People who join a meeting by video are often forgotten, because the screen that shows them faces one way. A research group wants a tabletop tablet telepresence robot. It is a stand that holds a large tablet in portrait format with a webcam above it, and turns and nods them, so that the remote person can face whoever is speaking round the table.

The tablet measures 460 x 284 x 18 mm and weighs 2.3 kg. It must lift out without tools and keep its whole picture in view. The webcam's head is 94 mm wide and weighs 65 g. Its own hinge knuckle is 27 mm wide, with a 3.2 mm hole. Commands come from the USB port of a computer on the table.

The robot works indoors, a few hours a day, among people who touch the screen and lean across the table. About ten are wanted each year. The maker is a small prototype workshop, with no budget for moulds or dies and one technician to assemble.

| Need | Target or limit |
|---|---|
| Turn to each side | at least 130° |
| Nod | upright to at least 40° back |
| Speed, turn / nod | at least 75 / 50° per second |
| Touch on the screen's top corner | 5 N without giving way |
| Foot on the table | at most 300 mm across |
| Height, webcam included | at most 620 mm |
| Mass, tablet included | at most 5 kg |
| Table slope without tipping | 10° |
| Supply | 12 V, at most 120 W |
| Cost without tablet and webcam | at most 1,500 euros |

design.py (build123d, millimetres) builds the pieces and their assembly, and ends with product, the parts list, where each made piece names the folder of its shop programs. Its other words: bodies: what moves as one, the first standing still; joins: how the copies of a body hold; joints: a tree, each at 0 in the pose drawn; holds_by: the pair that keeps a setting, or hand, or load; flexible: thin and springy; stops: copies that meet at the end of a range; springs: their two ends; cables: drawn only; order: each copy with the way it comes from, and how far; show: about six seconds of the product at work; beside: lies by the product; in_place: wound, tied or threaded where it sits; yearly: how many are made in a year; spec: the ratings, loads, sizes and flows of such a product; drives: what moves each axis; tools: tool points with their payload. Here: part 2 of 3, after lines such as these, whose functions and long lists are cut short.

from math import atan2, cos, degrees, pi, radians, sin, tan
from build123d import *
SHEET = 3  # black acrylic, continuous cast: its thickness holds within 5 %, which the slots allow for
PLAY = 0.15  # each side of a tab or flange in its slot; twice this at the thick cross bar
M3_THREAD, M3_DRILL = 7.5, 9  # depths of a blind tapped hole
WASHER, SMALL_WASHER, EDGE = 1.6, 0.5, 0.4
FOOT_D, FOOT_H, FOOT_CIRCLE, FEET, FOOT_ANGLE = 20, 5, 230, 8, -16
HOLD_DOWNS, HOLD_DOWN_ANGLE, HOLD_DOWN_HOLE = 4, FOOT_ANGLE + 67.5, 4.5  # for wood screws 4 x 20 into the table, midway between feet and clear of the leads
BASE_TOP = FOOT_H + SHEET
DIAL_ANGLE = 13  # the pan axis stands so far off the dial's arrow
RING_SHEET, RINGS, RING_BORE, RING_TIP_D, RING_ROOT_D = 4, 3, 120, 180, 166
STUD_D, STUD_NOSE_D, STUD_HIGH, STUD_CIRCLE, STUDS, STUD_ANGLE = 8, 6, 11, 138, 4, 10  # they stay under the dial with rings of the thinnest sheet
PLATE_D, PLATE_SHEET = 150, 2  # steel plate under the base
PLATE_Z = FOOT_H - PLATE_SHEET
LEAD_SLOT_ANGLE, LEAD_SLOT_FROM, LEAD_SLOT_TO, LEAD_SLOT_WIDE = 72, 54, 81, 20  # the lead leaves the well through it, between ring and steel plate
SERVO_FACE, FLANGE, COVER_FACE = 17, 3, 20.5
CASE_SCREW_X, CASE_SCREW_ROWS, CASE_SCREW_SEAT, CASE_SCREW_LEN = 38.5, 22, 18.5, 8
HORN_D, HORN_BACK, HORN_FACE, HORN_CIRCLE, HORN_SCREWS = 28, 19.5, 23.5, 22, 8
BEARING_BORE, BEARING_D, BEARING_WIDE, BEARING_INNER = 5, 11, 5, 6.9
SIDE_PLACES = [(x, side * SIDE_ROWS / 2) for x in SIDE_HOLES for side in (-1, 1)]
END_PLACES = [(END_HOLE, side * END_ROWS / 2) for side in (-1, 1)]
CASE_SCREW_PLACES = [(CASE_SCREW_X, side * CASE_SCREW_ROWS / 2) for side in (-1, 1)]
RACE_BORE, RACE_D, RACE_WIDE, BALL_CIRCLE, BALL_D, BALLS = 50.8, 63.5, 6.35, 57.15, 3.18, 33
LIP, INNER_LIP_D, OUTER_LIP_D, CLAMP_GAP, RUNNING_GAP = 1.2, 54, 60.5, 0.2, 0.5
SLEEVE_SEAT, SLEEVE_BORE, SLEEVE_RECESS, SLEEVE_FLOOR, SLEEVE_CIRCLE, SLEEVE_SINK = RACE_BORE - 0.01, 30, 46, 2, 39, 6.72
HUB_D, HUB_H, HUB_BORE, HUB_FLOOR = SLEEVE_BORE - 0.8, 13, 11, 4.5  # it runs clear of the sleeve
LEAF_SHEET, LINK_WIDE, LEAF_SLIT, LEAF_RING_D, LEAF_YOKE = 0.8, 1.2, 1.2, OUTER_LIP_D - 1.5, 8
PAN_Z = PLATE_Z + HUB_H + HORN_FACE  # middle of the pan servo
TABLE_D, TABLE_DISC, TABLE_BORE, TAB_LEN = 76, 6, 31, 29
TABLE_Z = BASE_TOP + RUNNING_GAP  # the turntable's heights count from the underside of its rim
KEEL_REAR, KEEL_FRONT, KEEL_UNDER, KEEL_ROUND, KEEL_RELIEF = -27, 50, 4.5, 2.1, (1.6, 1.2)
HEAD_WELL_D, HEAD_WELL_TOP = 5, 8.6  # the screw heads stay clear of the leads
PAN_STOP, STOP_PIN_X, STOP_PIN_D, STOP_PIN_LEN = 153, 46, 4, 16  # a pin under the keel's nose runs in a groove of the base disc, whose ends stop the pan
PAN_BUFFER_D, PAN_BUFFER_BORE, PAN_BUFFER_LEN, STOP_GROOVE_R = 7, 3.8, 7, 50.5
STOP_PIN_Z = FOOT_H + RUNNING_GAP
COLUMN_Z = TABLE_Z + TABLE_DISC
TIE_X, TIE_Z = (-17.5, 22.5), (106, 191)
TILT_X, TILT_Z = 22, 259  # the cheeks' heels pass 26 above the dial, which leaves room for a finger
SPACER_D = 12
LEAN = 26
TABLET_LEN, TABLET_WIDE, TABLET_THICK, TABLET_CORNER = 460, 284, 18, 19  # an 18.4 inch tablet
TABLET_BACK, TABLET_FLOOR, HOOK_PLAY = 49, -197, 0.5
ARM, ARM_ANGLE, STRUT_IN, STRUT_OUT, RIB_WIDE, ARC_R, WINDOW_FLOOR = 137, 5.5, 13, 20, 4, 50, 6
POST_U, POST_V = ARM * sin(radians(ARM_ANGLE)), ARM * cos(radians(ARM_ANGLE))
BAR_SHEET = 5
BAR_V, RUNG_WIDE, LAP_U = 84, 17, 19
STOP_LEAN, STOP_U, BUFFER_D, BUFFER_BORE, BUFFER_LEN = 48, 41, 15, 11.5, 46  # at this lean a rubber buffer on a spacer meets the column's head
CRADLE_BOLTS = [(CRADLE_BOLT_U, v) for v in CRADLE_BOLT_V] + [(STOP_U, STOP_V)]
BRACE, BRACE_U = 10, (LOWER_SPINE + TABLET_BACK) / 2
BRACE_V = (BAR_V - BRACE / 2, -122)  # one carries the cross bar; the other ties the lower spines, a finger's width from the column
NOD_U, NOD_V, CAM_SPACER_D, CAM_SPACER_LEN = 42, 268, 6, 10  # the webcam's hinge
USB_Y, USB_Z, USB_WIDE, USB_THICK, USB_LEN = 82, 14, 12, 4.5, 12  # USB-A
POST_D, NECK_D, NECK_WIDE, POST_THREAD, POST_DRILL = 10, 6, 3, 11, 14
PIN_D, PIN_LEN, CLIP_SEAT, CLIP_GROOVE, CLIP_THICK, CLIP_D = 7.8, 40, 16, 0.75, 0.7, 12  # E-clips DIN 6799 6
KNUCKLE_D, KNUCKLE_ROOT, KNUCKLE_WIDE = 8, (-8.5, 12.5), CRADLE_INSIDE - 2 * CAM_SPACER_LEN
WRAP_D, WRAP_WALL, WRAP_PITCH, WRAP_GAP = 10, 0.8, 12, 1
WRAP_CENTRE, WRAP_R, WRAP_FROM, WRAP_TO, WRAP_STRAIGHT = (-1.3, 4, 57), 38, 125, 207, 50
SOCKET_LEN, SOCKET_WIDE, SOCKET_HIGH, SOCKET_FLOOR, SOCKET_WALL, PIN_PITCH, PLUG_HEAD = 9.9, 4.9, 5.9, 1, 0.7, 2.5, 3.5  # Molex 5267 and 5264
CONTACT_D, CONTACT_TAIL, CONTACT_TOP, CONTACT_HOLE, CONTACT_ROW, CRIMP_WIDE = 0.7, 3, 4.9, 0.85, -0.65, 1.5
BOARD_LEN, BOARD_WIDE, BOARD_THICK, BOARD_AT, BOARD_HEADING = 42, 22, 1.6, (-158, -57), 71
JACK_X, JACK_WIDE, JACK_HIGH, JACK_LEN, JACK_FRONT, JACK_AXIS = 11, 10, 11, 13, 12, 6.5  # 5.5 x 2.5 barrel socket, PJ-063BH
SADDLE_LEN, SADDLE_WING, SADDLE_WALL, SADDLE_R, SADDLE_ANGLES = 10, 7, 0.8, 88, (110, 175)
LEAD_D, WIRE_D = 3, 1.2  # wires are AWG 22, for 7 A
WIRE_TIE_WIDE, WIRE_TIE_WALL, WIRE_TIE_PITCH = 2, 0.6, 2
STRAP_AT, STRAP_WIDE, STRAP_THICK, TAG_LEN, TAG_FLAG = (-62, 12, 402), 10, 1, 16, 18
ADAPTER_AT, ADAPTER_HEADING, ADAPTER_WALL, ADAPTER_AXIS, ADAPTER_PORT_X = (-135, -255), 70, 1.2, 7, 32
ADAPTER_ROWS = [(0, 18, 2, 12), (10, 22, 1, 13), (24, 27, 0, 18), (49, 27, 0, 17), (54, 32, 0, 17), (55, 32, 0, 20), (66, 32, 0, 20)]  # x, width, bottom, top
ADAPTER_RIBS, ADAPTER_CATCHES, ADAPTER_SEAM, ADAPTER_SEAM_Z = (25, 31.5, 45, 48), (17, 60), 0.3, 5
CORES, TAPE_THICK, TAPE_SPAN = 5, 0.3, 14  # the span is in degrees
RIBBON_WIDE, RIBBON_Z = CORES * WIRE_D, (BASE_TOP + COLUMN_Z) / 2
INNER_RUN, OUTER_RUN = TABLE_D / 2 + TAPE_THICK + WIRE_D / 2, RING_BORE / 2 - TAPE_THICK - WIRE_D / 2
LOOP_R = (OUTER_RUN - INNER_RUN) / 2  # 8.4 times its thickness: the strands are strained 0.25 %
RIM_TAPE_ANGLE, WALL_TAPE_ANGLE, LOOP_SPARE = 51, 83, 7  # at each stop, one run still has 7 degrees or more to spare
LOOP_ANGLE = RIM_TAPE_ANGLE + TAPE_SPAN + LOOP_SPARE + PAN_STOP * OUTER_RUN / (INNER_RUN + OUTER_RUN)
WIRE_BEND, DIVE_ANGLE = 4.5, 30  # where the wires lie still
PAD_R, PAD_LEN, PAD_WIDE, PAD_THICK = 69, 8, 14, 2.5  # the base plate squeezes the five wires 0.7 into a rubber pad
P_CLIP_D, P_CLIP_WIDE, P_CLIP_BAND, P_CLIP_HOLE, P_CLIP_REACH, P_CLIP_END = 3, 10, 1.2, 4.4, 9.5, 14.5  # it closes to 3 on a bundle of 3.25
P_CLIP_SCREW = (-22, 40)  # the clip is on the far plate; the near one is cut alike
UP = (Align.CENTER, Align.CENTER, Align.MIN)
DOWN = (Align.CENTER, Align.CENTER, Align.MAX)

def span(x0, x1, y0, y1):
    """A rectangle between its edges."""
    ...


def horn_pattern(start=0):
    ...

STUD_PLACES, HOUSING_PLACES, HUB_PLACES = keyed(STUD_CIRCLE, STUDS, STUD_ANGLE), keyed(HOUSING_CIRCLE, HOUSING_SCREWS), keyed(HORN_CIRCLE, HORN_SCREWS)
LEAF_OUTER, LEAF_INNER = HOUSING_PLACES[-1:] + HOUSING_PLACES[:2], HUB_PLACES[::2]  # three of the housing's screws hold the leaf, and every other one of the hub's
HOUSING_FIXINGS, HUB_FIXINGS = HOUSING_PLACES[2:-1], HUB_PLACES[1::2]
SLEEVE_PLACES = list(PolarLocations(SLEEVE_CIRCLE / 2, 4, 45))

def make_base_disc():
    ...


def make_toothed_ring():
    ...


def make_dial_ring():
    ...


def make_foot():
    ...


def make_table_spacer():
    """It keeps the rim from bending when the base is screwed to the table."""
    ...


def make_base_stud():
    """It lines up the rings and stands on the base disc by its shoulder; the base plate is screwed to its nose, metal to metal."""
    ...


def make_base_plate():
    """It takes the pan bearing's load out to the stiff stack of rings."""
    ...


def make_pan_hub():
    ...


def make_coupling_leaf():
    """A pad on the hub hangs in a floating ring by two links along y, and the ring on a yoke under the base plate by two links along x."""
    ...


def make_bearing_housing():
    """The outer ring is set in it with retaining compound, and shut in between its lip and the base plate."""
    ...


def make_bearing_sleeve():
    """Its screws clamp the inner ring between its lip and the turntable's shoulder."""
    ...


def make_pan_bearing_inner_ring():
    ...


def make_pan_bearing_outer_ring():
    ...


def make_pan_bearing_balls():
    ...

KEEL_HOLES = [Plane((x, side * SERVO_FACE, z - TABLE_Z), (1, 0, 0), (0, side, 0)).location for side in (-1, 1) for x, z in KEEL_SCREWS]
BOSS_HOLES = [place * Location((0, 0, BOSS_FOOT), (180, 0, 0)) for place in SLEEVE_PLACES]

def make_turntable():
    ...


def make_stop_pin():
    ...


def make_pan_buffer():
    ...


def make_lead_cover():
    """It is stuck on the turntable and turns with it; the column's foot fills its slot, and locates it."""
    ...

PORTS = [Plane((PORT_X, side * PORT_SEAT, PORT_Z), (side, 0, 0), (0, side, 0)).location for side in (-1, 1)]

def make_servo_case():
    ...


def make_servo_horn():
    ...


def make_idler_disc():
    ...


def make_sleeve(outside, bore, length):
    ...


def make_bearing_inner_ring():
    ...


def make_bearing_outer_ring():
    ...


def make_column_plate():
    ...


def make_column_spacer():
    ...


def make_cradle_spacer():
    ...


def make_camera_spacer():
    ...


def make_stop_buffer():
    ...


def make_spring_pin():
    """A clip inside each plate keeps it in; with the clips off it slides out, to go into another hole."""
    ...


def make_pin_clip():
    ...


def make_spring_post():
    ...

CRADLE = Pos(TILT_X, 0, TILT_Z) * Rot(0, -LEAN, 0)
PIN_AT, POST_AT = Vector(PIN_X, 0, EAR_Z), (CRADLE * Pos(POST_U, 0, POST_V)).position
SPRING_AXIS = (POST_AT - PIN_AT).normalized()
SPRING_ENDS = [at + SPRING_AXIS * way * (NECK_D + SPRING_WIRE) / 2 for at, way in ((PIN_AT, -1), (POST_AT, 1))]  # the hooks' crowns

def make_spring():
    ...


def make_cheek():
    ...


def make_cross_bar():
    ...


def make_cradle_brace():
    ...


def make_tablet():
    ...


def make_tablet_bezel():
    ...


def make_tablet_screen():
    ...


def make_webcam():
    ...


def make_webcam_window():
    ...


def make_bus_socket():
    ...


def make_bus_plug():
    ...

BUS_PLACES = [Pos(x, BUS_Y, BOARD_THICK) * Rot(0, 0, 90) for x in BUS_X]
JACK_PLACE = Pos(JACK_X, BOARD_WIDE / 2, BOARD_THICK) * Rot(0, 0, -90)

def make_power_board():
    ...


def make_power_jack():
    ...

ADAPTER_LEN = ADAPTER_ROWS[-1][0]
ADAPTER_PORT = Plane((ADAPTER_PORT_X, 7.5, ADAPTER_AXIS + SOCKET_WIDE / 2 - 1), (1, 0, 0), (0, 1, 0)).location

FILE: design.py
def adapter_body(wall):
    rows = [(min(max(x + wall * (x > ADAPTER_ROWS[3][0]), wall), ADAPTER_LEN - wall), wide - 2 * wall, low + wall, high - wall) for x, wide, low, high in ADAPTER_ROWS]
    with BuildPart(mode=Mode.PRIVATE) as body:
        for x, wide, low, high in rows:
            with BuildSketch(Plane.YZ.offset(x)):
                with Locations((0, (low + high) / 2)):
                    RectangleRounded(wide, high - low, 3 - wall)
        loft(ruled=True)
    return body.part


def make_adapter_case():
    with BuildPart() as case:
        add(adapter_body(0))
        with Locations(*[(x, side * ADAPTER_ROWS[2][1] / 2, 9) for x in ADAPTER_RIBS for side in (-1, 1) if side < 0 or abs(x - ADAPTER_PORT_X) > SOCKET_LEN]):
            Box(1, 1, 11)
        add(adapter_body(ADAPTER_WALL), mode=Mode.SUBTRACT)
        with BuildSketch(Plane.XY.offset(ADAPTER_SEAM_Z)):  # the seam between its shells
            add(span(ADAPTER_WALL, ADAPTER_LEN - ADAPTER_WALL, -ADAPTER_LEN, ADAPTER_LEN))
            Polygon(*[(x, side * (wide / 2 - ADAPTER_SEAM)) for side in (-1, 1) for x, wide, _, _ in ADAPTER_ROWS[::-side]], align=None, mode=Mode.SUBTRACT)
        extrude(amount=ADAPTER_SEAM, mode=Mode.SUBTRACT)
        with Locations(*[(x, 0, ADAPTER_AXIS + 2) for x in ADAPTER_CATCHES]):  # windows of the catches that shut them
            Box(6, ADAPTER_LEN, 2, mode=Mode.SUBTRACT)
        with Locations((0, 0, ADAPTER_AXIS)):
            Box(6, USB_WIDE, USB_THICK, mode=Mode.SUBTRACT)
        with Locations((ADAPTER_LEN, 0, 10)):
            Box(6, 17, 8, mode=Mode.SUBTRACT)
        with Locations(ADAPTER_PORT):
            Box(SOCKET_LEN + 0.4, SOCKET_WIDE + 0.4, 10, align=UP, mode=Mode.SUBTRACT)
        with Locations((38, -13, 8)):  # window for the mode switch
            Box(8, 4, 4, mode=Mode.SUBTRACT)
    return case.part


def make_adapter_board():
    top = ADAPTER_AXIS - 1
    with BuildPart() as board:
        with BuildSketch(Plane.XY.offset(top)):
            Polygon((4, -7), (24, -11), (58, -11), (58, 11), (24, 11), (4, 7), align=None)
        extrude(amount=-BOARD_THICK)
        with Locations((16, 0, top), (48, 2, top)):  # USB and line driver chips
            Box(9, 6, 1.8, align=UP)
        with Locations((38, -9, top)):  # mode switch
            Box(9, 4, 4, align=UP)
            Box(2, 9, 3, align=UP)
    return board.part


def make_adapter_plug():
    with BuildPart() as plug:
        with Locations((4, 0, ADAPTER_AXIS)):
            Box(USB_LEN + 4, USB_WIDE, USB_THICK, align=(Align.MAX, Align.CENTER, Align.CENTER))
        with Locations((-USB_LEN, 0, ADAPTER_AXIS + 0.9)):
            Box(18, USB_WIDE - 0.6, 2, mode=Mode.SUBTRACT)
        with Locations(*[(-6, y, ADAPTER_AXIS + 2) for y in (-3, 3)]):
            Box(2, 2.4, 1, mode=Mode.SUBTRACT)
    return plug.part


def make_adapter_dsub():
    with BuildPart() as dsub:  # DE-9
        with Locations((ADAPTER_LEN - 3, 0, 10)):
            Box(10, 17, 8)
        with BuildSketch(Plane.YZ.offset(ADAPTER_LEN + 2)):
            with Locations((0, 10)):
                Trapezoid(15.5, 6.5, 80)
        extrude(amount=-5, mode=Mode.SUBTRACT)
    return dsub.part


def make_usb_plug():
    with BuildPart() as plug:  # USB-A, angled
        with BuildSketch():
            RectangleRounded(18, 8, 2)
        extrude(amount=21)
        fillet(plug.edges().group_by(Axis.Z)[-1], 1.5)
        Box(USB_WIDE, USB_THICK, USB_LEN + 1, align=DOWN)
        with Locations(Location((0, -4, 13), (90, 0, 0))):
            Cone(3.5, 2.5, 6, align=UP)
    return plug.part


def wrap_place(run):
    """Point and heading of the wrap's middle line, so far from its upper end."""
    angle = radians(WRAP_FROM) + max(run - WRAP_STRAIGHT, 0) / WRAP_R
    heading = Vector(-sin(angle), 0, cos(angle))
    return Vector(WRAP_CENTRE) + Vector(cos(angle), 0, sin(angle)) * WRAP_R + heading * min(run - WRAP_STRAIGHT, 0), heading


WRAP_LEN = WRAP_STRAIGHT + WRAP_R * radians(WRAP_TO - WRAP_FROM)


def make_spiral_wrap():
    band, steps, sections = WRAP_PITCH - WRAP_GAP, 12, []
    for k in range(int((WRAP_LEN - band) / WRAP_PITCH * steps) + 1):
        run, turn, corners = k * WRAP_PITCH / steps, 2 * pi * k / steps, []
        for along, radius in ((0, WRAP_D / 2), (band, WRAP_D / 2), (band, WRAP_D / 2 - WRAP_WALL), (0, WRAP_D / 2 - WRAP_WALL)):
            point, heading = wrap_place(run + along)
            corners.append(point + (Vector(0, 1, 0) * cos(turn) + heading.cross(Vector(0, 1, 0)) * sin(turn)) * radius)
        sections.append(Wire.make_polygon(corners))
    with BuildPart() as wrap:
        add(Solid.make_loft(sections))
    return wrap.part


STRAP = Plane(STRAP_AT, (0, 1, 0), (1, 0, 0.3)).location


def make_cable_strap():
    root, post = (STRAP * Pos(0, -6.5, 0)).position, (POST_AT.X, POST_AT.Z)
    with BuildPart() as strap:
        with BuildSketch(Plane(STRAP)):
            SlotOverall(18, 14)
            SlotOverall(18 - 2 * STRAP_THICK, 14 - 2 * STRAP_THICK, mode=Mode.SUBTRACT)
        extrude(amount=STRAP_WIDE / 2, both=True)
        with BuildSketch(Plane.XZ.offset(-root.Y)):  # its tail goes round the spring post
            SlotArc(Edge.make_line((root.X, root.Z), post), STRAP_THICK)
            with Locations(post):
                Circle(POST_D / 2 + STRAP_THICK)
                Circle(POST_D / 2, mode=Mode.SUBTRACT)
        extrude(amount=STRAP_WIDE / 2, both=True)
    return strap.part


TIE_POINT, TIE_HEADING = wrap_place(WRAP_STRAIGHT)
TIE_ACROSS = Vector(0, 1, 0).cross(TIE_HEADING)
TIE_REACH = (Vector(TIE_X[0], 0, TIE_Z[0]) - TIE_POINT).dot(TIE_ACROSS)


def make_cable_tie():
    # It lies slantwise round the wrap and the rear lower spacer
    long, wide = TIE_REACH + (WRAP_D + SPACER_D) / 2, 19.6
    with BuildPart() as tie:
        with BuildSketch():
            with Locations((long / 2 - WRAP_D / 2, 0)):
                RectangleRounded(long + 2, wide + 2, 6)
                RectangleRounded(long, wide, 5, mode=Mode.SUBTRACT)
        extrude(amount=1.25, both=True)
        with Locations((long - WRAP_D / 2 + 2.5, 0)):
            Box(4, 4.5, 4.5)
    return tie.part


def make_base_saddle():
    wide = RIBBON_WIDE + 4 * PLAY
    with BuildPart() as saddle:
        Box(SADDLE_LEN, wide + 2 * SADDLE_WING, SADDLE_WALL, align=UP)
        Box(SADDLE_LEN, wide + 2 * SADDLE_WALL, WIRE_D + SADDLE_WALL, align=UP)
        Box(SADDLE_LEN, wide, WIRE_D, align=UP, mode=Mode.SUBTRACT)
    return saddle.part


def make_tape(radius):
    with BuildPart() as tape:
        with BuildSketch(Plane.XZ):
            add(span(radius, radius + TAPE_THICK, -RIBBON_WIDE / 2, RIBBON_WIDE / 2))
        revolve(axis=Axis.Z, revolution_arc=TAPE_SPAN)
    return tape.part


def make_rim_tape():
    return make_tape(TABLE_D / 2)


def make_wall_tape():
    return make_tape(RING_BORE / 2 - TAPE_THICK)


def make_clamp_pad():
    with BuildPart() as pad:
        Box(PAD_LEN, PAD_WIDE, PAD_THICK, align=DOWN)
    return pad.part


def make_lead_clip():
    middle = P_CLIP_BAND + P_CLIP_D / 2
    with BuildPart() as clip:
        with BuildSketch(Plane.XZ):
            add(span(0, P_CLIP_END, 0, 2 * P_CLIP_BAND))
            with Locations((0, middle)):
                Circle(middle)
                Circle(P_CLIP_D / 2, mode=Mode.SUBTRACT)
        extrude(amount=P_CLIP_WIDE / 2, both=True)
        fillet(clip.edges().filter_by(Axis.Z).group_by(Axis.X)[-1], 0.4 * P_CLIP_WIDE)
        with Locations((P_CLIP_REACH, 0)):
            Hole(P_CLIP_HOLE / 2)
    return clip.part


def make_wire_tie():
    long = 2 * WIRE_TIE_PITCH + WIRE_D
    with BuildPart() as tie:
        with BuildSketch():
            SlotOverall(long + 2 * WIRE_TIE_WALL, WIRE_D + 2 * WIRE_TIE_WALL)
            with Locations((long / 2 + WIRE_TIE_WIDE / 2, 0)):
                Rectangle(WIRE_TIE_WIDE, WIRE_TIE_WIDE)
            SlotOverall(long - PLAY, WIRE_D - PLAY, mode=Mode.SUBTRACT)  # pulled tight into the insulation
        extrude(amount=WIRE_TIE_WIDE / 2, both=True)
    return tie.part


def make_ferrite():
    with BuildPart() as ferrite:
        Cylinder(4.5, 15)
        fillet(ferrite.edges().filter_by(GeomType.CIRCLE), 2)
        Hole(LEAD_D / 2)
    return ferrite.part


def make_cable_tag():
    with BuildPart() as tag:
        Cylinder(LEAD_D / 2 + 0.3, TAG_LEN)
        Box(TAG_FLAG, 0.4, TAG_LEN, align=(Align.MIN, Align.CENTER, Align.CENTER))
        Hole(LEAD_D / 2)
    return tag.part


def make_test_pin():
    with BuildPart() as pin:
        Cylinder(0.32, 6, align=UP)
        with Locations((0, 0, 6)):
            Box(2.5, 2.5, 14, align=UP)
    return pin.part


# ---------------------------------------------------------------- fasteners

def make_socket_screw(d, length, head_d, key):
    with BuildPart() as screw:  # ISO 4762
        Cylinder(d / 2, length, align=DOWN)
        Cylinder(head_d / 2, d, align=UP)
        chamfer(screw.edges().group_by(Axis.Z)[0] + screw.edges().group_by(Axis.Z)[-1], d / 10)
        with BuildSketch(Plane.XY.offset(d)):
            RegularPolygon(key / 2, 6, major_radius=False)
        extrude(amount=-0.55 * d, mode=Mode.SUBTRACT)
    return screw.part


def make_button_screw(d, length, head_d, head_h, key):
    with BuildPart() as screw:  # ISO 7380
        with BuildSketch(Plane.XZ):
            with BuildLine():
                Polyline((0.2 * head_d, head_h), (0, head_h), (0, -length), (0.38 * d, -length), (d / 2, 0.12 * d - length), (d / 2, 0), (head_d / 2, 0), (head_d / 2, 0.15 * head_h))
                RadiusArc((head_d / 2, 0.15 * head_h), (0.2 * head_d, head_h), -0.6 * head_d)
            make_face()
        revolve(axis=Axis.Z)
        with BuildSketch(Plane.XY.offset(head_h)):
            RegularPolygon(key / 2, 6, major_radius=False)
        extrude(amount=-0.6 * head_h, mode=Mode.SUBTRACT)
    return screw.part


def make_servo_screw():
    with BuildPart() as screw:  # ISO 7045 M2.5 x 10
        Cylinder(1.25, 10, align=DOWN)
        chamfer(screw.edges().group_by(Axis.Z)[0], 0.3)
        Cylinder(2.5, 2.1, align=UP)
        fillet(screw.edges().group_by(Axis.Z)[-1], 1.1)
        with Locations((0, 0, 2.1)), PolarLocations(0, 2, angular_range=180):
            Box(2.8, 0.6, 1.3, align=DOWN, mode=Mode.SUBTRACT)
    return screw.part


def make_sleeve_screw():
    with BuildPart() as screw:  # ISO 10642 M3 x 10
        Cylinder(1.5, 10, align=DOWN)
        chamfer(screw.edges().group_by(Axis.Z)[0], 0.3)
        Cone(1.5, SLEEVE_SINK / 2, SLEEVE_SINK / 2 - 1.5, align=DOWN)
        with BuildSketch():
            RegularPolygon(1, 6, major_radius=False)
        extrude(amount=-1.1, mode=Mode.SUBTRACT)
    return screw.part


def hexagon(flats, high):
    with BuildPart(mode=Mode.PRIVATE) as blank:
        Cylinder(0.58 * flats, high, align=UP)
        chamfer(blank.edges().filter_by(GeomType.CIRCLE), 0.06 * flats)
        with BuildSketch():
            RegularPolygon(flats / 2, 6, major_radius=False)
        extrude(amount=high, mode=Mode.INTERSECT)
    return blank.part


def make_bolt(length):
    with BuildPart() as bolt:  # ISO 4017 M6
        Cylinder(3, length, align=DOWN)
        chamfer(bolt.edges().group_by(Axis.Z)[0], 0.6)
        add(hexagon(10, 4))
    return bolt.part


def make_lock_nut(d, flats, hexagon_high, high):
    with BuildPart() as nut:  # ISO 10511
        add(hexagon(flats, hexagon_high))
        Cylinder(0.47 * flats, high, align=UP)
        fillet(nut.edges().group_by(Axis.Z)[-1], 0.08 * flats)
        Hole(d / 2)
    return nut.part


def make_servo_nut():
    with BuildPart() as nut:  # ISO 4032 M2.5
        add(hexagon(5, 2))
        Hole(1.25)
    return nut.part


def make_washer():
    return make_sleeve(12, 6.4, WASHER)  # ISO 7089 M6


def make_m3_washer():
    return make_sleeve(7, 3.2, SMALL_WASHER)


def make_servo_washer():
    return make_sleeve(6, 2.7, SMALL_WASHER)  # ISO 7089 M2.5


# ---------------------------------------------------------------- places

BASE = Rot(0, 0, DIAL_ANGLE)
UPRIGHT, FLIP = Rot(90, 0, 0), Rot(180, 0, 0)  # UPRIGHT: a piece's z points to the near side
PAN_SERVO = Pos(0, 0, PAN_Z) * FLIP
TILT_SERVO = Pos(TILT_X, 0, TILT_Z) * UPRIGHT * Rot(0, 0, -90)
TILT_HORN = CRADLE * UPRIGHT * Rot(0, 0, -ARM_ANGLE)
SIDES = (Location(), FLIP)
TIES = [Pos(x, 0, z) * UPRIGHT for z in TIE_Z for x in TIE_X]
CRADLE_TIES = [CRADLE * Pos(u, 0, v) * UPRIGHT for u, v in CRADLE_BOLTS]
POST = CRADLE * Pos(POST_U, 0, POST_V) * UPRIGHT
TABLET = CRADLE * Plane((TABLET_BACK, 0, TABLET_FLOOR + TABLET_LEN / 2), (0, 1, 0), (1, 0, 0)).location
USB_PLUG = TABLET * Pos(USB_Y, -TABLET_LEN / 2 - 1, USB_Z) * UPRIGHT
WEBCAM = CRADLE * Pos(NOD_U, 0, NOD_V)
NOD = WEBCAM * UPRIGHT
BRACES = [CRADLE * Pos(BRACE_U, 0, v) * UPRIGHT for v in BRACE_V]
BOARD_LEAN = degrees(atan2((BOARD_WIDE - JACK_WIDE) / 2, JACK_HIGH))  # it leans on its edge and on the jack
BOARD = Pos(*BOARD_AT) * Rot(0, 0, BOARD_HEADING) * Rot(90 + BOARD_LEAN, 0, 0) * Pos(0, 0, -BOARD_THICK)
ADAPTER = Pos(*ADAPTER_AT) * Rot(0, 0, ADAPTER_HEADING)
SOCKETS = [*[PAN_SERVO * p for p in PORTS], *[TILT_SERVO * p for p in PORTS], *[BOARD * p for p in BUS_PLACES], ADAPTER * ADAPTER_PORT]
PAN_PORT, _, TILT_IN, TILT_OUT, BOARD_ADAPTER, BOARD_PAN, BOARD_TILT, ADAPTER_OUT = SOCKETS
PLUGS = [PAN_PORT, TILT_IN, TILT_OUT, BOARD_ADAPTER, BOARD_PAN, BOARD_TILT, ADAPTER_OUT]
LEAD_LINE = Plane((83.5, 39, 95.5), (0, 0, 1), (1, 0.3, 0)).location * Rot(0, -35, 0)  # the webcam's lead where it hangs free
TAGS = [LEAD_LINE * Rot(0, 0, 180), LEAD_LINE * Pos(0, 0, TAG_LEN + 1.5) * Rot(0, 0, -115)]
FERRITE = Plane((112, 49, 76.5), (0, 0, 1), (1, 0.4, 0)).location * Rot(0, -18, 0)
CABLE_TIE = Plane(TIE_POINT + TIE_HEADING * (Vector(TIE_X[0], 0, TIE_Z[0]) - TIE_POINT).dot(TIE_HEADING), TIE_ACROSS, TIE_HEADING + Vector(0, 1, 0)).location
TEST_PIN = Plane((-97, -120, 0.2), (0, 1, 0), (-0.57, 0, 0.82)).location
COLUMN_OUT, CRADLE_OUT = SERVO_FACE + SHEET, HORN_FACE + SHEET
BASE_SADDLES = [Rot(0, 0, angle) * Pos(SADDLE_R, 0, FOOT_H) * Rot(0, 0, 90) * FLIP for angle in SADDLE_ANGLES]
P_CLIP_SEAT = Plane((P_CLIP_SCREW[0], COLUMN_OUT, P_CLIP_SCREW[1]), (0, 0, 1), (0, 1, 0)).location
P_CLIP = P_CLIP_SEAT * Pos(-P_CLIP_REACH, 0, 0)
P_CLIP_SEATS = [P_CLIP_SEAT * Pos(0, 0, 2 * P_CLIP_BAND), P_CLIP_SEAT * FLIP * Pos(0, 0, SHEET)]
WIRE_TIES = [Plane((-148, -212, 11), (0.95, 0.3, 0), (-0.3, 0.95, 0.5)).location, Plane((-146, -178, 18), (0, 0, 1), (0.15, 1, 0)).location]
SERVO_SEATS = [TILT_SERVO * s * Pos(x, y, COLUMN_OUT) for s in SIDES for x, y in SIDE_PLACES + END_PLACES]
HORN_SEATS = [TILT_HORN * s * Pos(0, 0, CRADLE_OUT) * p for s in SIDES for p in horn_pattern()]
KEEL_SEATS = [Pos(0, 0, TABLE_Z) * hole * Pos(0, 0, SHEET) for hole in KEEL_HOLES]
BRACE_SEATS = [*[brace * s * Pos(0, 0, CRADLE_OUT) for s in SIDES for brace in BRACES], CRADLE * Pos(BRACE_U, 0, BAR_V + BAR_SHEET)]
ON_WASHER = Pos(0, 0, SMALL_WASHER)
SPLICE = (20, 32, 43)  # the data wire's ground joins the black supply wire

if __name__ == "__main__":
    foot, table_spacer, stud, ring, brace = make_foot(), make_table_spacer(), make_base_stud(), make_toothed_ring(), make_cradle_brace()
    case, horn, plate, cheek = make_servo_case(), make_servo_horn(), make_column_plate(), make_cheek()
    column_spacer, cradle_spacer, camera_spacer, socket, plug = make_column_spacer(), make_cradle_spacer(), make_camera_spacer(), make_bus_socket(), make_bus_plug()
    hub_screw, table_screw, horn_screw = (make_socket_screw(2.5, length, 4.5, 2) for length in (8, 12, 6))
    case_screw, post_screw = make_socket_screw(2, CASE_SCREW_LEN, 3.8, 1.5), make_button_screw(5, 12, 9.5, 2.75, 3)
    pan_screw, base_screw, frame_screw = make_button_screw(2.5, 5, 4.7, 1.4, 1.5), make_button_screw(3, 8, 5.7, 1.65, 2), make_button_screw(3, 10, 5.7, 1.65, 2)
    housing_screw = make_button_screw(2.5, 4, 4.7, 1.4, 1.5)  # its tip stays inside the flange, which the flat lead and the turntable's skirt sweep
    servo_screw, sleeve_screw, servo_washer, m3_washer = make_servo_screw(), make_sleeve_screw(), make_servo_washer(), make_m3_washer()
    column_bolt, cradle_bolt, lock_nut, washer, servo_nut = make_bolt(55), make_bolt(65), make_lock_nut(6, 10, 5.2, 7), make_washer(), make_servo_nut()
    tag, pin_clip, nut_seat = make_cable_tag(), make_pin_clip(), SERVO_FACE - FLANGE - 2
    saddle, wire_tie, m3_nut = make_base_saddle(), make_wire_tie(), make_lock_nut(3, 5.5, 2.4, 4)
    assembly = Compound(children=[
        BASE * Pos(0, 0, FOOT_H) * make_base_disc(),  # Base disc-1
        *[BASE * Pos(0, 0, FOOT_H) * p * foot for p in PolarLocations(FOOT_CIRCLE / 2, FEET, FOOT_ANGLE)],  # Foot
        *[BASE * p * table_spacer for p in PolarLocations(FOOT_CIRCLE / 2, HOLD_DOWNS, HOLD_DOWN_ANGLE)],  # Table spacer
        *[BASE * Pos(0, 0, BASE_TOP) * p * stud for p in STUD_PLACES],  # Base stud
        *[BASE * Pos(0, 0, BASE_TOP + k * RING_SHEET) * ring for k in range(RINGS)],  # Toothed ring
        BASE * Pos(0, 0, BASE_TOP + RINGS * RING_SHEET) * make_dial_ring(),  # Dial ring-1
        BASE * Pos(0, 0, PLATE_Z) * make_base_plate(),  # Base plate-1
        *[BASE * Pos(0, 0, PLATE_Z) * p * FLIP * base_screw for p in STUD_PLACES],  # Base screw
        BASE * Pos(0, 0, FOOT_H) * make_bearing_housing(),  # Bearing housing-1
        *[BASE * Pos(0, 0, PLATE_Z) * p * FLIP * housing_screw for p in HOUSING_FIXINGS],  # Housing screw
        BASE * Pos(0, 0, PLATE_Z) * make_pan_hub(),  # Pan hub-1
        *[BASE * Pos(0, 0, PLATE_Z + HUB_H - HUB_FLOOR) * p * FLIP * hub_screw for p in HUB_FIXINGS],  # Hub screw
        BASE * Pos(0, 0, PLATE_Z - LEAF_SHEET) * make_coupling_leaf(),  # Coupling leaf-1
        *[BASE * Pos(0, 0, PLATE_Z - LEAF_SHEET) * p * FLIP * pan_screw for p in LEAF_INNER + LEAF_OUTER],  # Leaf screw

        Pos(0, 0, FOOT_H) * make_pan_bearing_outer_ring(),  # Pan bearing outer ring-1
        Pos(0, 0, FOOT_H) * make_pan_bearing_balls(),  # Pan bearing balls-1
        Pos(0, 0, FOOT_H) * make_pan_bearing_inner_ring(),  # Pan bearing inner ring-1
        Pos(0, 0, FOOT_H) * make_bearing_sleeve(),  # Bearing sleeve-1
        *[Pos(0, 0, FOOT_H - LIP) * p * FLIP * sleeve_screw for p in SLEEVE_PLACES],  # Sleeve screw
        Pos(0, 0, TABLE_Z) * make_turntable(),  # Turntable-1
        Pos(STOP_PIN_X, 0, STOP_PIN_Z) * make_stop_pin(),  # Stop pin-1
        Pos(STOP_PIN_X, 0, TABLE_Z + KEEL_UNDER - PAN_BUFFER_LEN) * make_pan_buffer(),  # Pan buffer-1
        Pos(0, 0, COLUMN_Z) * make_lead_cover(),  # Lead cover-1
        *[Pos(x, y, TABLE_Z + HEAD_WELL_TOP) * FLIP * table_screw for x, y in END_PLACES],  # Turntable screw
        PAN_SERVO * case,  # Servo case-1
        TILT_SERVO * case,  # Servo case-2
        BASE * PAN_SERVO * horn,  # Servo horn-1
        TILT_HORN * horn,  # Servo horn-2
        *[servo * Pos(x, y, CASE_SCREW_SEAT) * case_screw for servo in (PAN_SERVO, TILT_SERVO) for x, y in CASE_SCREW_PLACES],  # Case screw
        *[PAN_SERVO * Pos(x, y, nut_seat) * Rot(0, 0, 30) * servo_nut for x, y in END_PLACES],  # Servo nut
        *[TILT_SERVO * s * Pos(x, y, nut_seat) * Rot(0, 0, 30) * servo_nut for s in SIDES for x, y in SIDE_PLACES + END_PLACES],  # Servo nut
        *[seat * ON_WASHER * servo_screw for seat in SERVO_SEATS],  # Servo screw
        *[seat * servo_washer for seat in SERVO_SEATS + HORN_SEATS],  # Servo washer
        *[seat * ON_WASHER * frame_screw for seat in KEEL_SEATS],  # Keel screw
        *[seat * m3_washer for seat in KEEL_SEATS + BRACE_SEATS],  # Frame washer
        *[Pos(0, y, 0) * UPRIGHT * plate for y in (-SERVO_FACE, COLUMN_OUT)],  # Column plate
        *[tie * Pos(0, 0, -SERVO_FACE) * column_spacer for tie in TIES],  # Column spacer
        *[tie * FLIP * Pos(0, 0, COLUMN_OUT + WASHER) * column_bolt for tie in TIES],  # Column bolt
        *[tie * s * Pos(0, 0, COLUMN_OUT) * washer for s in SIDES for tie in TIES],  # Washer
        *[tie * Pos(0, 0, COLUMN_OUT + WASHER) * lock_nut for tie in TIES],  # Lock nut
        Pos(PIN_AT) * UPRIGHT * make_spring_pin(),  # Spring pin-1
        *[Pos(PIN_AT) * Pos(0, y, 0) * UPRIGHT * pin_clip for y in (-CLIP_SEAT, CLIP_SEAT + CLIP_THICK)],  # Pin clip
        TILT_HORN * make_idler_disc(),  # Idler disc-1
        TILT_SERVO * FLIP * Pos(0, 0, COVER_FACE) * make_bearing_inner_ring(),  # Idler bearing inner ring-1
        TILT_HORN * FLIP * Pos(0, 0, COVER_FACE) * make_bearing_outer_ring(),  # Idler bearing outer ring-1
        TILT_SERVO * FLIP * Pos(0, 0, COVER_FACE + BEARING_WIDE) * make_button_screw(3, 6, 5.7, 1.65, 2),  # Idler screw-1
        *[CRADLE * Pos(0, y, 0) * UPRIGHT * cheek for y in (-HORN_FACE, CRADLE_OUT)],  # Cheek
        *[seat * ON_WASHER * horn_screw for seat in HORN_SEATS],  # Horn screw
        POST * make_spring_post(),  # Spring post-1
        *[POST * s * Pos(0, 0, CRADLE_OUT) * post_screw for s in SIDES],  # Post screw
        Plane(SPRING_ENDS[0], Vector(0, 1, 0).cross(SPRING_AXIS), SPRING_AXIS).location * make_spring(),  # Spring-1
        CRADLE * Pos(0, 0, BAR_V) * make_cross_bar(),  # Cross bar-1
        *[tie * Pos(0, 0, -HORN_FACE) * cradle_spacer for tie in CRADLE_TIES],  # Cradle spacer
        *[tie * FLIP * Pos(0, 0, CRADLE_OUT + WASHER) * cradle_bolt for tie in CRADLE_TIES],  # Cradle bolt
        *[tie * s * Pos(0, 0, CRADLE_OUT) * washer for s in SIDES for tie in CRADLE_TIES],  # Washer
        *[tie * Pos(0, 0, CRADLE_OUT + WASHER) * lock_nut for tie in CRADLE_TIES],  # Lock nut
        CRADLE_TIES[-1] * Pos(0, 0, -BUFFER_LEN / 2) * make_stop_buffer(),  # Stop buffer-1
        *[place * brace for place in BRACES],  # Cradle brace
        *[seat * ON_WASHER * frame_screw for seat in BRACE_SEATS],  # Brace screw
        WEBCAM * make_webcam(),  # Webcam-1
        WEBCAM * make_webcam_window(),  # Webcam window-1
        *[NOD * s * Pos(0, 0, KNUCKLE_WIDE / 2) * camera_spacer for s in SIDES],  # Camera spacer
        *[NOD * s * Pos(0, 0, CRADLE_OUT) * m3_washer for s in SIDES],  # Frame washer
        NOD * Pos(0, 0, CRADLE_OUT) * ON_WASHER * m3_washer,  # Wave washer-1
        NOD * Pos(0, 0, CRADLE_OUT + 2 * SMALL_WASHER) * m3_nut,  # Camera nut-1
        NOD * FLIP * Pos(0, 0, CRADLE_OUT) * ON_WASHER * make_socket_screw(3, 60, 5.5, 2.5),  # Camera screw-1
        TABLET * make_tablet(),  # Tablet-1
        TABLET * make_tablet_bezel(),  # Tablet bezel-1
        TABLET * make_tablet_screen(),  # Tablet screen-1
        USB_PLUG * make_usb_plug(),  # USB plug-1
        *[place * socket for place in SOCKETS],  # Bus socket
        *[place * plug for place in PLUGS],  # Bus plug
        BOARD * make_power_board(),  # Power board-1
        BOARD * JACK_PLACE * make_power_jack(),  # Power jack-1
        ADAPTER * make_adapter_case(),  # Adapter case-1
        ADAPTER * make_adapter_board(),  # Adapter board-1
        ADAPTER * make_adapter_plug(),  # Adapter plug-1
        ADAPTER * make_adapter_dsub(),  # Adapter serial socket-1
        Location() * make_spiral_wrap(),  # Spiral wrap-1
        CABLE_TIE * make_cable_tie(),  # Cable tie-1
        *[place * saddle for place in BASE_SADDLES],  # Base saddle
        Rot(0, 0, LEAD_SLOT_ANGLE) * Pos(PAD_R, 0, BASE_TOP) * make_clamp_pad(),  # Clamp pad-1
        Rot(0, 0, WALL_TAPE_ANGLE) * Pos(0, 0, RIBBON_Z) * make_wall_tape(),  # Wall tape-1
        Rot(0, 0, RIM_TAPE_ANGLE) * Pos(0, 0, RIBBON_Z) * make_rim_tape(),  # Rim tape-1
        P_CLIP * make_lead_clip(),  # Lead clip-1
        *[seat * m3_washer for seat in P_CLIP_SEATS],  # Frame washer
        P_CLIP_SEATS[0] * ON_WASHER * make_button_screw(3, 12, 5.7, 1.65, 2),  # Clip screw-1
        P_CLIP_SEATS[1] * ON_WASHER * m3_nut,  # Clip nut-1
        *[place * wire_tie for place in WIRE_TIES],  # Wire tie
        Location() * make_cable_strap(),  # Cable strap-1
        *[place * tag for place in TAGS],  # Cable tag
        FERRITE * make_ferrite(),  # Ferrite-1
        TEST_PIN * make_test_pin(),  # Test pin-1
    ])


def copies(name, first, last=None):
    return [f"{name}-{k}" for k in (range(first, last + 1) if last else range(1, first + 1))]


def xyz(point):
    return [round(c, 5) for c in Vector(point)]


def tapped(d, pitch, start, end):
    return {"male": False, "d": d, "pitch": pitch, "from": list(start), "to": list(end)}


def tapped_at(places, d, pitch, depth=M3_THREAD):
    return [tapped(d, pitch, xyz(place.position), xyz((place * Pos(0, 0, -depth)).position)) for place in places]


def put(names, way=None, travel=0):
    return {"put": names if isinstance(names, list) else [names], **({"from": xyz(way), "travel": travel} if way else {})}


def outward(place):
    return Plane(place).z_dir


def lead_end(body, place, high):
    """Where a lead enters its plug."""
    return body, (place * Pos(0, 0, high)).position, -outward(place)


def crimp(body, place, contact):
    """A wire's last two stations: into its plug's cavity, and onto the contact."""
    return [(body, (place * Pos(contact * PIN_PITCH, CONTACT_ROW, z)).position, -outward(place)) for z in (SOCKET_HIGH + PLUG_HEAD + 1, CONTACT_TOP)]


def from_crimp(body, place, contact):
    return [(body, point, -way) for _, point, way in reversed(crimp(body, place, contact))]


def on(body, *points):
    return [(body, Vector(p), None) for p in points]


def well(radius, angle, z):
    return Vector(radius * cos(radians(angle)), radius * sin(radians(angle)), z)


def cable(d, finish, *stations):
    through = []
    for k, (body, point, way) in enumerate(stations):
        before, after = stations[max(k - 1, 0)][1], stations[min(k + 1, len(stations) - 1)][1]
        way = way if way else (point - before).normalized() + (after - point).normalized() if 0 < k < len(stations) - 1 else after - before
        through.append([body, xyz(point), xyz(way.normalized())])
    return {"d": d, "finish": finish, "through": through}


def curve(body, point, start, end, steps):
    """Stations along a curve, with its headings."""
    step = (end - start) / steps
    return [(body, point(t), point(t + step / 100) - point(t - step / 100)) for t in (start + k * step for k in range(steps + 1))]


def across_pan(core):
    """A core of the flat lead, counted from below: under the base, under the clamp pad, up into the well, round the rolling bend, and back over the cover through the clip."""
    across = (core - (CORES - 1) / 2) * WIRE_D
    z, low, floor, dive = RIBBON_Z + across, FOOT_H - WIRE_D / 2, FOOT_H + WIRE_D / 2, radians(DIVE_ANGLE)
    outside, inside = WIRE_BEND + core * WIRE_D, WIRE_BEND + (CORES - 1 - core) * WIRE_D  # radii in nested bends
    knee = floor + WIRE_BEND * sin(dive)
    slope = WALL_TAPE_ANGLE - degrees((outside * sin(dive) + (z - outside * (1 - cos(dive)) - knee) / tan(dive)) / OUTER_RUN)
    spoke = slope - degrees(WIRE_BEND * cos(dive) / OUTER_RUN)
    bundle = well(P_CLIP_D / 2 - WIRE_D / 2, 360 * (1, 0, 2, 4, 3)[core] / CORES, 0)
    clip = [(P_CLIP * Pos(bundle.X, end * P_CLIP_WIDE / 2, P_CLIP_BAND + P_CLIP_D / 2 + bundle.Y)).position for end in (1, -1)]
    return [*curve("base", lambda a: well(SADDLE_R + across, a, low), SADDLE_ANGLES[1] + 4, spoke + degrees(outside / SADDLE_R), 7),
            *[("base", well(r, spoke, high), -well(1, spoke, 0)) for r, high in ((LEAD_SLOT_TO, low), (PLATE_D / 2 + WIRE_D / 2, floor), (OUTER_RUN + WIRE_BEND, floor))],
            ("base", well(OUTER_RUN, slope, knee), well(cos(dive), slope + 90, sin(dive))),
            *curve("base", lambda a: well(OUTER_RUN, a, z), WALL_TAPE_ANGLE, LOOP_ANGLE, 6)[:-1],
            *curve("base", lambda a: well(OUTER_RUN - LOOP_R, LOOP_ANGLE, z) + well(LOOP_R, LOOP_ANGLE + a, 0), 0, 180, 6),
            *curve("column", lambda a: well(INNER_RUN, a, z), LOOP_ANGLE, RIM_TAPE_ANGLE, 6)[1:-1],
            *curve("column", lambda t: well(INNER_RUN, RIM_TAPE_ANGLE - degrees(inside * sin(t) / INNER_RUN), z + inside * (1 - cos(t))), 0, pi, 4),
            *on("column", (8, 31, 27 - across)), *[("column", point, Vector(-1, 0, 0)) for point in clip]]


def pan_wire(finish, contact, core):
    shift = core * WIRE_D
    return cable(WIRE_D, finish, *from_crimp("base", BOARD_PAN, contact),
                 *on("base", (-131, -52 + shift, 5), (-138, -74, 2 + shift), (-150 - shift, -104, 3 + shift), (-160 - shift, -118 - shift, 4), (-154, -125 - shift, 3.5), (-147 + shift, -116, 2.5),
                     (-133 + shift, -83, 1.5), (-116 + shift, -66, 1.5), (-100 - shift, -48, 1), (-88 - shift, -25, 2)),
                 *across_pan(core),
                 *on("column", (-33 - shift, 29, 31 + shift), (-27, 34.5 + shift, 32 + shift), (-8, 31, 36 + shift), (8, 30, 40 + shift), SPLICE if core else (20, 32, 41)), *crimp("column", PAN_PORT, contact))


def tilt_wire(contact):
    side = Vector(0, contact * WIRE_D, 0)
    return cable(WIRE_D, "black plastic", *from_crimp("base", BOARD_TILT, contact),
                 *on("base", *[Vector(p) + side for p in ((-121, -38, 3), (-108, -31, 2), (-95, -20, 2.5))]), *across_pan(3 + contact),
                 *on("column", (-34.5 - contact * WIRE_D, 18, 27.5), *[Vector(p) + side for p in ((-34.5, 7, 27), *[wrap_place(WRAP_LEN * k / 6)[0] for k in range(6, -1, -1)],
                                                                                        (25, 4, 132), (21, 4, 150), (21, 4, 170), (6, 4, 188), (-8, 4.5, 205), (-12, 4.5, 221))]),
                 *crimp("column", TILT_IN, contact))


def link_wire(contact, shift, *end):
    return cable(WIRE_D, "black plastic", *from_crimp("column", TILT_OUT, contact),
                 *on("column", (49, 6, 223 - shift), (44, 9 + shift, 206), (33, 10 + shift, 192), (33, 10 + shift, 172), (32, 10 + shift, 120), (35, 10 + shift, 96), (48, 10, 85 - 2 * shift), (57 - shift, 12, 72 - 2 * shift),
                     (61 - 2 * shift, 15, 54), (58 - shift, 17, 40), (54.5, 22, 31 + shift), (48, 29, 30 + shift), (34, 33 + 2 * shift, 38)), *end)


def adapter_wire(contact):
    low, high = ([("base", (tie * Pos(contact * WIRE_TIE_PITCH, 0, end * WIRE_TIE_WIDE / 2)).position, outward(tie)) for end in (-1, 1)] for tie in WIRE_TIES)
    return cable(WIRE_D, "black plastic", *from_crimp("base", ADAPTER_OUT, contact),
                 *low, *on("base", (-149 + contact, -198, 17 + contact)), *high, *on("base", (-141, -152, 13.5 - 2 * contact), (-137, -118, 9 + contact), (-133, -80, 5.5 + contact), (-128 + contact, -57, 5)),
                 *crimp("base", BOARD_ADAPTER, contact))


def hank(*loops):
    """The spare length of the webcam's lead: through the strap, back again, and round each loop in turn."""
    turn = [(2, 0), (2, 9), (-1, 16), (-7, 16), (-6, 9), (-2, 0)]
    return [p for k, loop in enumerate(loops) for p in [(STRAP * Pos(LEAD_D * (k - (len(loops) - 1) / 2), up, along)).position for up, along in turn] + loop]


SERVO = "Dynamixel MX-64T servo, 12 V 4.1 A, 200:1, 6 N m stall, 12-bit magnetic encoder"
PAN_BEARING = "thin section bearing 50.8 x 63.5 x 6.35, four-point, 4 kN"
TABLET_UNIT = "18.4 inch tablet computer, such as the Dell XPS 18, with loudspeakers and its own battery"
WEBCAM_UNIT = "Logitech C920 webcam, USB 5 V 0.5 A, with microphones, its clip taken off"
ADAPTER_UNIT = "USB2Dynamixel bus adapter, USB 5 V"
BLACK = {"material": "acrylic", "finish": "#0b0b0c gloss plastic"}
ABOVE, BELOW, NEAR, FAR, FRONT, REAR = (0, 0, 1), (0, 0, -1), (0, -1, 0), (0, 1, 0), (1, 0, 0), (-1, 0, 0)
CRADLE_UP, CRADLE_FRONT = Plane(CRADLE).z_dir, Plane(CRADLE).x_dir
HORN_THREADS = [[(p.position.X, p.position.Y, z) for z in (HORN_FACE, HORN_BACK)] for p in horn_pattern()]

product = {
    "name": "Tabletop tablet telepresence robot",
    "yearly": 10,
    "pieces": {
        "Base disc": {"folder": "base_disc", **BLACK},
        "Toothed ring": {"folder": "toothed_ring", "material": "acrylic", "finish": "clear"},
        "Dial ring": {"folder": "dial_ring", **BLACK},
        "Column plate": {"folder": "column_plate", **BLACK},
        "Cheek": {"folder": "cheek", **BLACK},
        "Cross bar": {"folder": "cross_bar", **BLACK},
        "Turntable": {"folder": "turntable", "material": "aluminium 6061-T6", "finish": "white paint", "threads": tapped_at(KEEL_HOLES + BOSS_HOLES, 3, 0.5)},
        "Pan hub": {"folder": "pan_hub", "material": "aluminium 6061-T6", "finish": "aluminium", "threads": tapped_at([p * FLIP for p in LEAF_INNER], 2.5, 0.45)},
        "Lead cover": {"folder": "lead_cover", "material": "PET", "finish": "clear"},
        "Coupling leaf": {"folder": "coupling_leaf", "material": "stainless spring steel 301", "finish": "stainless steel"},
        "Bearing housing": {"folder": "bearing_housing", "material": "structural steel S355", "finish": "blackened steel", "threads": tapped_at([p * FLIP for p in HOUSING_PLACES], 2.5, 0.45, SHEET)},
        "Bearing sleeve": {"folder": "bearing_sleeve", "material": "structural steel S355", "finish": "blackened steel"},
        "Base plate": {"folder": "base_plate", "material": "mild steel S235", "finish": "zinc steel"},
        "Base stud": {"folder": "base_stud", "material": "aluminium 6061-T6", "finish": "aluminium", "threads": tapped_at([Pos(0, 0, -SHEET) * FLIP], 3, 0.5)},
        "Cradle brace": {"folder": "cradle_brace", "material": "aluminium 6061-T6", "finish": "aluminium",
                         "threads": tapped_at([s * Pos(0, 0, HORN_FACE) for s in SIDES], 3, 0.5) + tapped_at([UPRIGHT * Pos(0, 0, BRACE / 2)], 3, 0.5, BRACE)},
        "Column spacer": {"folder": "column_spacer", "material": "aluminium 6061-T6", "finish": "aluminium"},
        "Cradle spacer": {"folder": "cradle_spacer", "material": "aluminium 6061-T6", "finish": "aluminium"},
        "Spring pin": {"folder": "spring_pin", "material": "stainless steel 303", "finish": "stainless steel"},
        "Spring post": {"folder": "spring_post", "material": "stainless steel 303", "finish": "stainless steel",
                        "threads": [tapped(5, 0.8, (0, 0, end * HORN_FACE), (0, 0, end * (HORN_FACE - POST_THREAD))) for end in (-1, 1)]},
        "Spring": {"folder": "spring", "material": "spring steel", "finish": "zinc steel"},
        "Power board": {"folder": "power_board", "material": "FR4", "finish": "black plastic"},
        "Foot": {"bought": "FOOT 20x5", "finish": "light grey rubber"},
        "Table spacer": {"bought": "nylon round spacer M4 x 5, plain, outside 8", "material": "PA6", "finish": "black plastic", "grams": 0.2},
        "Pan bearing outer ring": {"bought": PAN_BEARING, "material": "bearing steel", "finish": "ground steel", "grams": 17.9},
        "Pan bearing inner ring": {"bought": PAN_BEARING, "material": "bearing steel", "finish": "ground steel", "grams": 16},
        "Pan bearing balls": {"bought": PAN_BEARING, "material": "steel balls in a brass cage", "finish": "brass", "grams": 5},
        "Stop buffer": {"bought": "rubber tube 11.5 x 15, 46 long, 70 Shore A", "material": "rubber EPDM", "finish": "black rubber", "grams": 3.5},
        "Pan buffer": {"bought": "rubber tube 3.8 x 7, 7 long, 70 Shore A", "material": "rubber EPDM", "finish": "black rubber", "grams": 0.2},
        "Camera spacer": {"bought": "aluminium round spacer M3 x 10, plain, outside 6", "material": "aluminium", "finish": "plain aluminium", "grams": 0.55},
        "Servo case": {"bought": SERVO, "material": "PA6-GF30", "finish": "#26282b plastic", "grams": 118,
                       "threads": [tapped(3, 0.5, (0, 0, -COVER_FACE - BEARING_WIDE), (0, 0, 8 - COVER_FACE - BEARING_WIDE)),
                                   *[tapped(2, 0.4, (x, y, CASE_SCREW_SEAT), (x, y, CASE_SCREW_SEAT - CASE_SCREW_LEN - 2)) for x, y in CASE_SCREW_PLACES]]},
        "Servo horn": {"bought": SERVO, "material": "aluminium 6061-T6", "finish": "aluminium", "grams": 8, "threads": [tapped(2.5, 0.45, a, b) for a, b in HORN_THREADS]},
        "Idler disc": {"bought": "idler disc for the Dynamixel MX-64, such as HN05-I101", "material": "aluminium 6061-T6", "finish": "aluminium", "grams": 5,
                       "threads": [tapped(2.5, 0.45, (*a[:2], -a[2]), (*b[:2], -b[2])) for a, b in HORN_THREADS]},
        "Idler bearing inner ring": {"bought": "BEARING 685"},
        "Idler bearing outer ring": {"bought": "BEARING 685"},
        "Idler screw": {"bought": "ISO7380 M3x6"},
        "Case screw": {"bought": "ISO4762 M2x8", "finish": "brass"},
        # All that clamps acrylic has a washer, and is tightened to 10 MPa under it: M2.5 to 0.11 N m, M3 to 0.18, M5 to 0.4, M6 to 0.8, over the drag of its lock.
        "Base screw": {"bought": "ISO7380 M3x8", "finish": "blackened steel"},
        "Housing screw": {"bought": "ISO7380 M2.5x4", "finish": "blackened steel"},
        "Leaf screw": {"bought": "ISO7380 M2.5x5", "finish": "blackened steel"},
        "Sleeve screw": {"bought": "ISO10642 M3x10", "finish": "blackened steel"},
        "Keel screw": {"bought": "ISO7380 M3x10", "finish": "blackened steel"},
        "Brace screw": {"bought": "ISO7380 M3x10", "finish": "blackened steel"},
        "Frame washer": {"bought": "ISO7089 M3", "finish": "blackened steel"},
        "Servo washer": {"bought": "ISO7089 M2.5", "finish": "blackened steel"},
        "Hub screw": {"bought": "ISO4762 M2.5x8", "finish": "blackened steel"},
        "Turntable screw": {"bought": "ISO4762 M2.5x12", "finish": "blackened steel"},
        "Servo screw": {"bought": "ISO7045 M2.5x10", "finish": "blackened steel"},
        "Horn screw": {"bought": "ISO4762 M2.5x6", "finish": "blackened steel"},
        "Servo nut": {"bought": "ISO4032 M2.5"},
        "Column bolt": {"bought": "ISO4017 M6x55", "finish": "zinc steel"},
        "Cradle bolt": {"bought": "ISO4017 M6x65", "finish": "zinc steel"},
        "Lock nut": {"bought": "ISO7040 M6", "finish": "zinc steel"},
        "Washer": {"bought": "ISO7089 M6", "finish": "zinc steel"},
        "Stop pin": {"bought": "ISO2338 4x16"},
        "Clip screw": {"bought": "ISO7380 M3x12", "finish": "blackened steel"},
        "Clip nut": {"bought": "ISO10511 M3", "finish": "blackened steel"},
        "Pin clip": {"bought": "DIN6799 6", "finish": "blackened steel"},
        "Post screw": {"bought": "ISO7380 M5x12", "finish": "zinc steel"},
        "Camera screw": {"bought": "ISO4762 M3x60", "finish": "blackened steel"},
        "Camera nut": {"bought": "ISO10511 M3", "finish": "blackened steel"},
        "Wave washer": {"bought": "DIN137 M3", "finish": "blackened steel"},
        # Of the webcam's 162 g as sold, the head is taken as 65 g and the lead as 30 g, which the spring's loads count; the rest is the clip
        "Webcam": {"bought": WEBCAM_UNIT, "material": "ABS", "finish": "#1c1c1e plastic", "grams": 63},
        "Webcam window": {"bought": WEBCAM_UNIT, "material": "glass", "finish": "clear", "grams": 2},
        "Tablet": {"bought": TABLET_UNIT, "material": "PC-ABS", "finish": "#23272e plastic", "grams": 2045},
        "Tablet bezel": {"bought": TABLET_UNIT, "material": "glass", "finish": "#b8977f gloss plastic", "grams": 67},
        "Tablet screen": {"bought": TABLET_UNIT, "material": "glass", "finish": "#f0d2b8 gloss plastic", "grams": 188},
        "USB plug": {"bought": "USB-A plug, angled, moulded on the webcam's lead", "material": "PVC", "finish": "black plastic", "grams": 6},
        "Bus socket": {"bought": "Molex 5267-03A header, 3 pins, 3 A", "material": "PA6", "finish": "white plastic", "grams": 0.3},
        "Bus plug": {"bought": "Molex 5264-03 crimp plug, 3 pins, 3 A", "material": "PA6", "finish": "white plastic", "grams": 0.4},
        "Power jack": {"bought": "DC barrel socket 5.5 x 2.5, for boards, 24 V 8 A, such as the CUI PJ-063BH", "material": "PBT-GF30", "finish": "black plastic", "grams": 1.8},
        "Adapter case": {"bought": ADAPTER_UNIT, "material": "PC", "finish": "smoke grey clear plastic", "grams": 9},
        "Adapter board": {"bought": ADAPTER_UNIT, "material": "FR4", "finish": "#1f6b45 plastic", "grams": 7},
        "Adapter plug": {"bought": ADAPTER_UNIT, "material": "steel", "finish": "nickel", "grams": 2},
        "Adapter serial socket": {"bought": ADAPTER_UNIT, "material": "steel", "finish": "nickel", "grams": 6},
        "Spiral wrap": {"bought": "spiral cable wrap 10 mm", "material": "HDPE", "finish": "#7f9cc0 plastic", "grams": 2, "flexible": True},
        "Cable tie": {"bought": "cable tie 2.5 x 100, nylon, 80 N", "material": "PA6", "finish": "black plastic", "grams": 0.3, "flexible": True},
        "Wire tie": {"bought": "miniature cable tie 2 x 70, nylon", "material": "PA6", "finish": "black plastic", "grams": 0.1, "flexible": True},
        "Base saddle": {"bought": "self-adhesive cable saddle, for a flat lead 6 mm wide", "material": "PA6", "finish": "black plastic", "grams": 0.3},
        "Clamp pad": {"bought": "self-adhesive rubber pad 14 x 8 x 2.5, 50 Shore A", "material": "rubber EPDM", "finish": "black rubber", "grams": 0.3},
        "Wall tape": {"bought": "double-sided acrylic foam tape 6 x 0.3", "material": "foam", "finish": "black rubber", "grams": 0.02},
        "Rim tape": {"bought": "double-sided acrylic foam tape 6 x 0.3", "material": "foam", "finish": "black rubber", "grams": 0.02},
        "Lead clip": {"bought": "nylon P-clip 3 mm, 10 wide, M4, black", "material": "PA6", "finish": "black plastic", "grams": 0.5},
        "Cable strap": {"bought": "hook and loop cable strap 10 mm", "material": "fabric", "finish": "black fabric", "grams": 0.5},
        "Cable tag": {"bought": "flag tag on the webcam's lead", "material": "PET", "finish": "black plastic", "grams": 0.3},
        "Ferrite": {"bought": "ferrite bead, moulded on the webcam's lead", "material": "ferrite", "finish": "black plastic", "grams": 3},
        "Test pin": {"bought": "jumper pin plug 2.54 mm", "material": "PA6", "finish": "black plastic", "grams": 0.2},
    },
    "bodies": {
        "base": ["Base disc-1"],
        "column": ["Pan bearing inner ring-1", "Pan bearing balls-1", "Bearing sleeve-1", *copies("Sleeve screw", 4), "Turntable-1", *copies("Turntable screw", 2), *copies("Keel screw", 4), *copies("Frame washer", 4),
                   *copies("Servo case", 2), *copies("Case screw", 4), *copies("Servo nut", 18), *copies("Servo screw", 16), *copies("Servo washer", 16),
                   *copies("Column plate", 2), *copies("Column spacer", 4), *copies("Column bolt", 4), *copies("Washer", 8), *copies("Lock nut", 4),
                   "Spring pin-1", *copies("Pin clip", 2), "Spring-1", "Idler bearing inner ring-1", "Idler screw-1", *copies("Bus socket", 4), *copies("Bus plug", 3), "Spiral wrap-1", "Cable tie-1",
                   "Stop pin-1", "Pan buffer-1", "Lead cover-1", "Rim tape-1", "Lead clip-1", "Clip screw-1", "Clip nut-1", *copies("Frame washer", 12, 13)],
        "cradle": ["Servo horn-2", "Idler disc-1", "Idler bearing outer ring-1", *copies("Cheek", 2), *copies("Horn screw", 16), *copies("Servo washer", 17, 32), "Spring post-1", *copies("Post screw", 2), "Cross bar-1",
                   *copies("Cradle spacer", 3), *copies("Cradle bolt", 3), *copies("Washer", 9, 14), *copies("Lock nut", 5, 7), "Stop buffer-1", *copies("Cradle brace", 2), *copies("Brace screw", 5),
                   *copies("Frame washer", 5, 11), *copies("Camera spacer", 2), "Camera screw-1", "Wave washer-1", "Camera nut-1",
                   "Tablet-1", "Tablet bezel-1", "Tablet screen-1", "USB plug-1", "Cable strap-1", *copies("Cable tag", 2), "Ferrite-1"],
        "camera": ["Webcam-1", "Webcam window-1"],
    },
    "joins": [
        *[[foot, "Base disc-1", "glue"] for foot in copies("Foot", FEET)],
        *[[spacer, "Base disc-1", "glue"] for spacer in copies("Table spacer", HOLD_DOWNS)],
        *[[stud, "Toothed ring-1", "glue"] for stud in copies("Base stud", STUDS)],  # epoxy keeps them from turning
        # Disc and rings are annealed at 80 C, then solvent cemented face to face; the annealing is a note in their programs
        ["Toothed ring-1", "Base disc-1", "glue"], ["Toothed ring-2", "Toothed ring-1", "glue"], ["Toothed ring-3", "Toothed ring-2", "glue"], ["Dial ring-1", "Toothed ring-3", "glue"],
        ["Pan bearing outer ring-1", "Bearing housing-1", "glue"],
        *[["Tablet-1", cheek, "rests"] for cheek in copies("Cheek", 2)],
        ["Tablet screen-1", "Tablet-1", "glue"], ["Tablet bezel-1", "Tablet-1", "glue"],  # bonded by the tablet's maker, with an elastic tape
        ["Idler bearing outer ring-1", "Idler disc-1", "press"], ["Stop buffer-1", "Cradle spacer-3", "press"],
        ["USB plug-1", "Tablet-1", "press"],  # held by the socket's springs, and pulled by hand
        # A servo's sockets are soldered to the board inside its case
        *[[f"Bus socket-{k}", host, "solder"] for k, host in enumerate(["Servo case-1"] * 2 + ["Servo case-2"] * 2 + ["Power board-1"] * 3 + ["Adapter board-1"], 1)],
        *[[f"Bus plug-{k}", f"Bus socket-{n}", "press"] for k, n in enumerate((1, 3, 4, 5, 6, 7, 8), 1)],  # friction locks, pulled by hand
        ["Power jack-1", "Power board-1", "solder"],
        ["Stop pin-1", "Turntable-1", "press"], ["Pan buffer-1", "Stop pin-1", "press"],
        # Saddles, pad and tapes are self-adhesive; the cover is stuck on with transfer tape, and peels off to change the lead
        *[[saddle, "Base disc-1", "glue"] for saddle in copies("Base saddle", 2)], ["Clamp pad-1", "Toothed ring-1", "glue"], ["Wall tape-1", "Toothed ring-1", "glue"],
        ["Rim tape-1", "Turntable-1", "glue"], ["Lead cover-1", "Turntable-1", "glue"],
        ["Cable tie-1", "Spiral wrap-1", "tie"], ["Cable tie-1", "Column spacer-1", "tie"], ["Cable strap-1", "Spring post-1", "tie"],
    ],
    # The servos store their ranges: pan 150 degrees to either side, tilt from upright to 45 degrees back
    # Three degrees further the pan meets a stop at each end, before its lead is taut, and the cradle its buffer. The tablet is changed there, where the spring pulls through the axis and turns nothing.
    "joints": [
        {"name": "pan", "type": "hinge", "on": "base", "moves": "column", "at": [0, 0, FOOT_H + RACE_WIDE / 2], "axis": [0, 0, 1], "range": [-PAN_STOP, PAN_STOP]},
        {"name": "tilt", "type": "hinge", "on": "column", "moves": "cradle", "at": [TILT_X, 0, TILT_Z], "axis": [0, 1, 0], "range": [LEAN - STOP_LEAN, LEAN]},
        {"name": "camera aim", "type": "hinge", "on": "cradle", "moves": "camera", "at": xyz(WEBCAM.position), "axis": [0, 1, 0], "range": [-10, 58], "holds_by": ["Camera spacer-1", "Webcam-1"]},
    ],
    "stops": [{"joint": "tilt", "at": LEAN - STOP_LEAN, "between": ["Stop buffer-1", "Column plate-1"]},
              *[{"joint": "pan", "at": side * PAN_STOP, "between": ["Pan buffer-1", "Base disc-1"]} for side in (-1, 1)]],
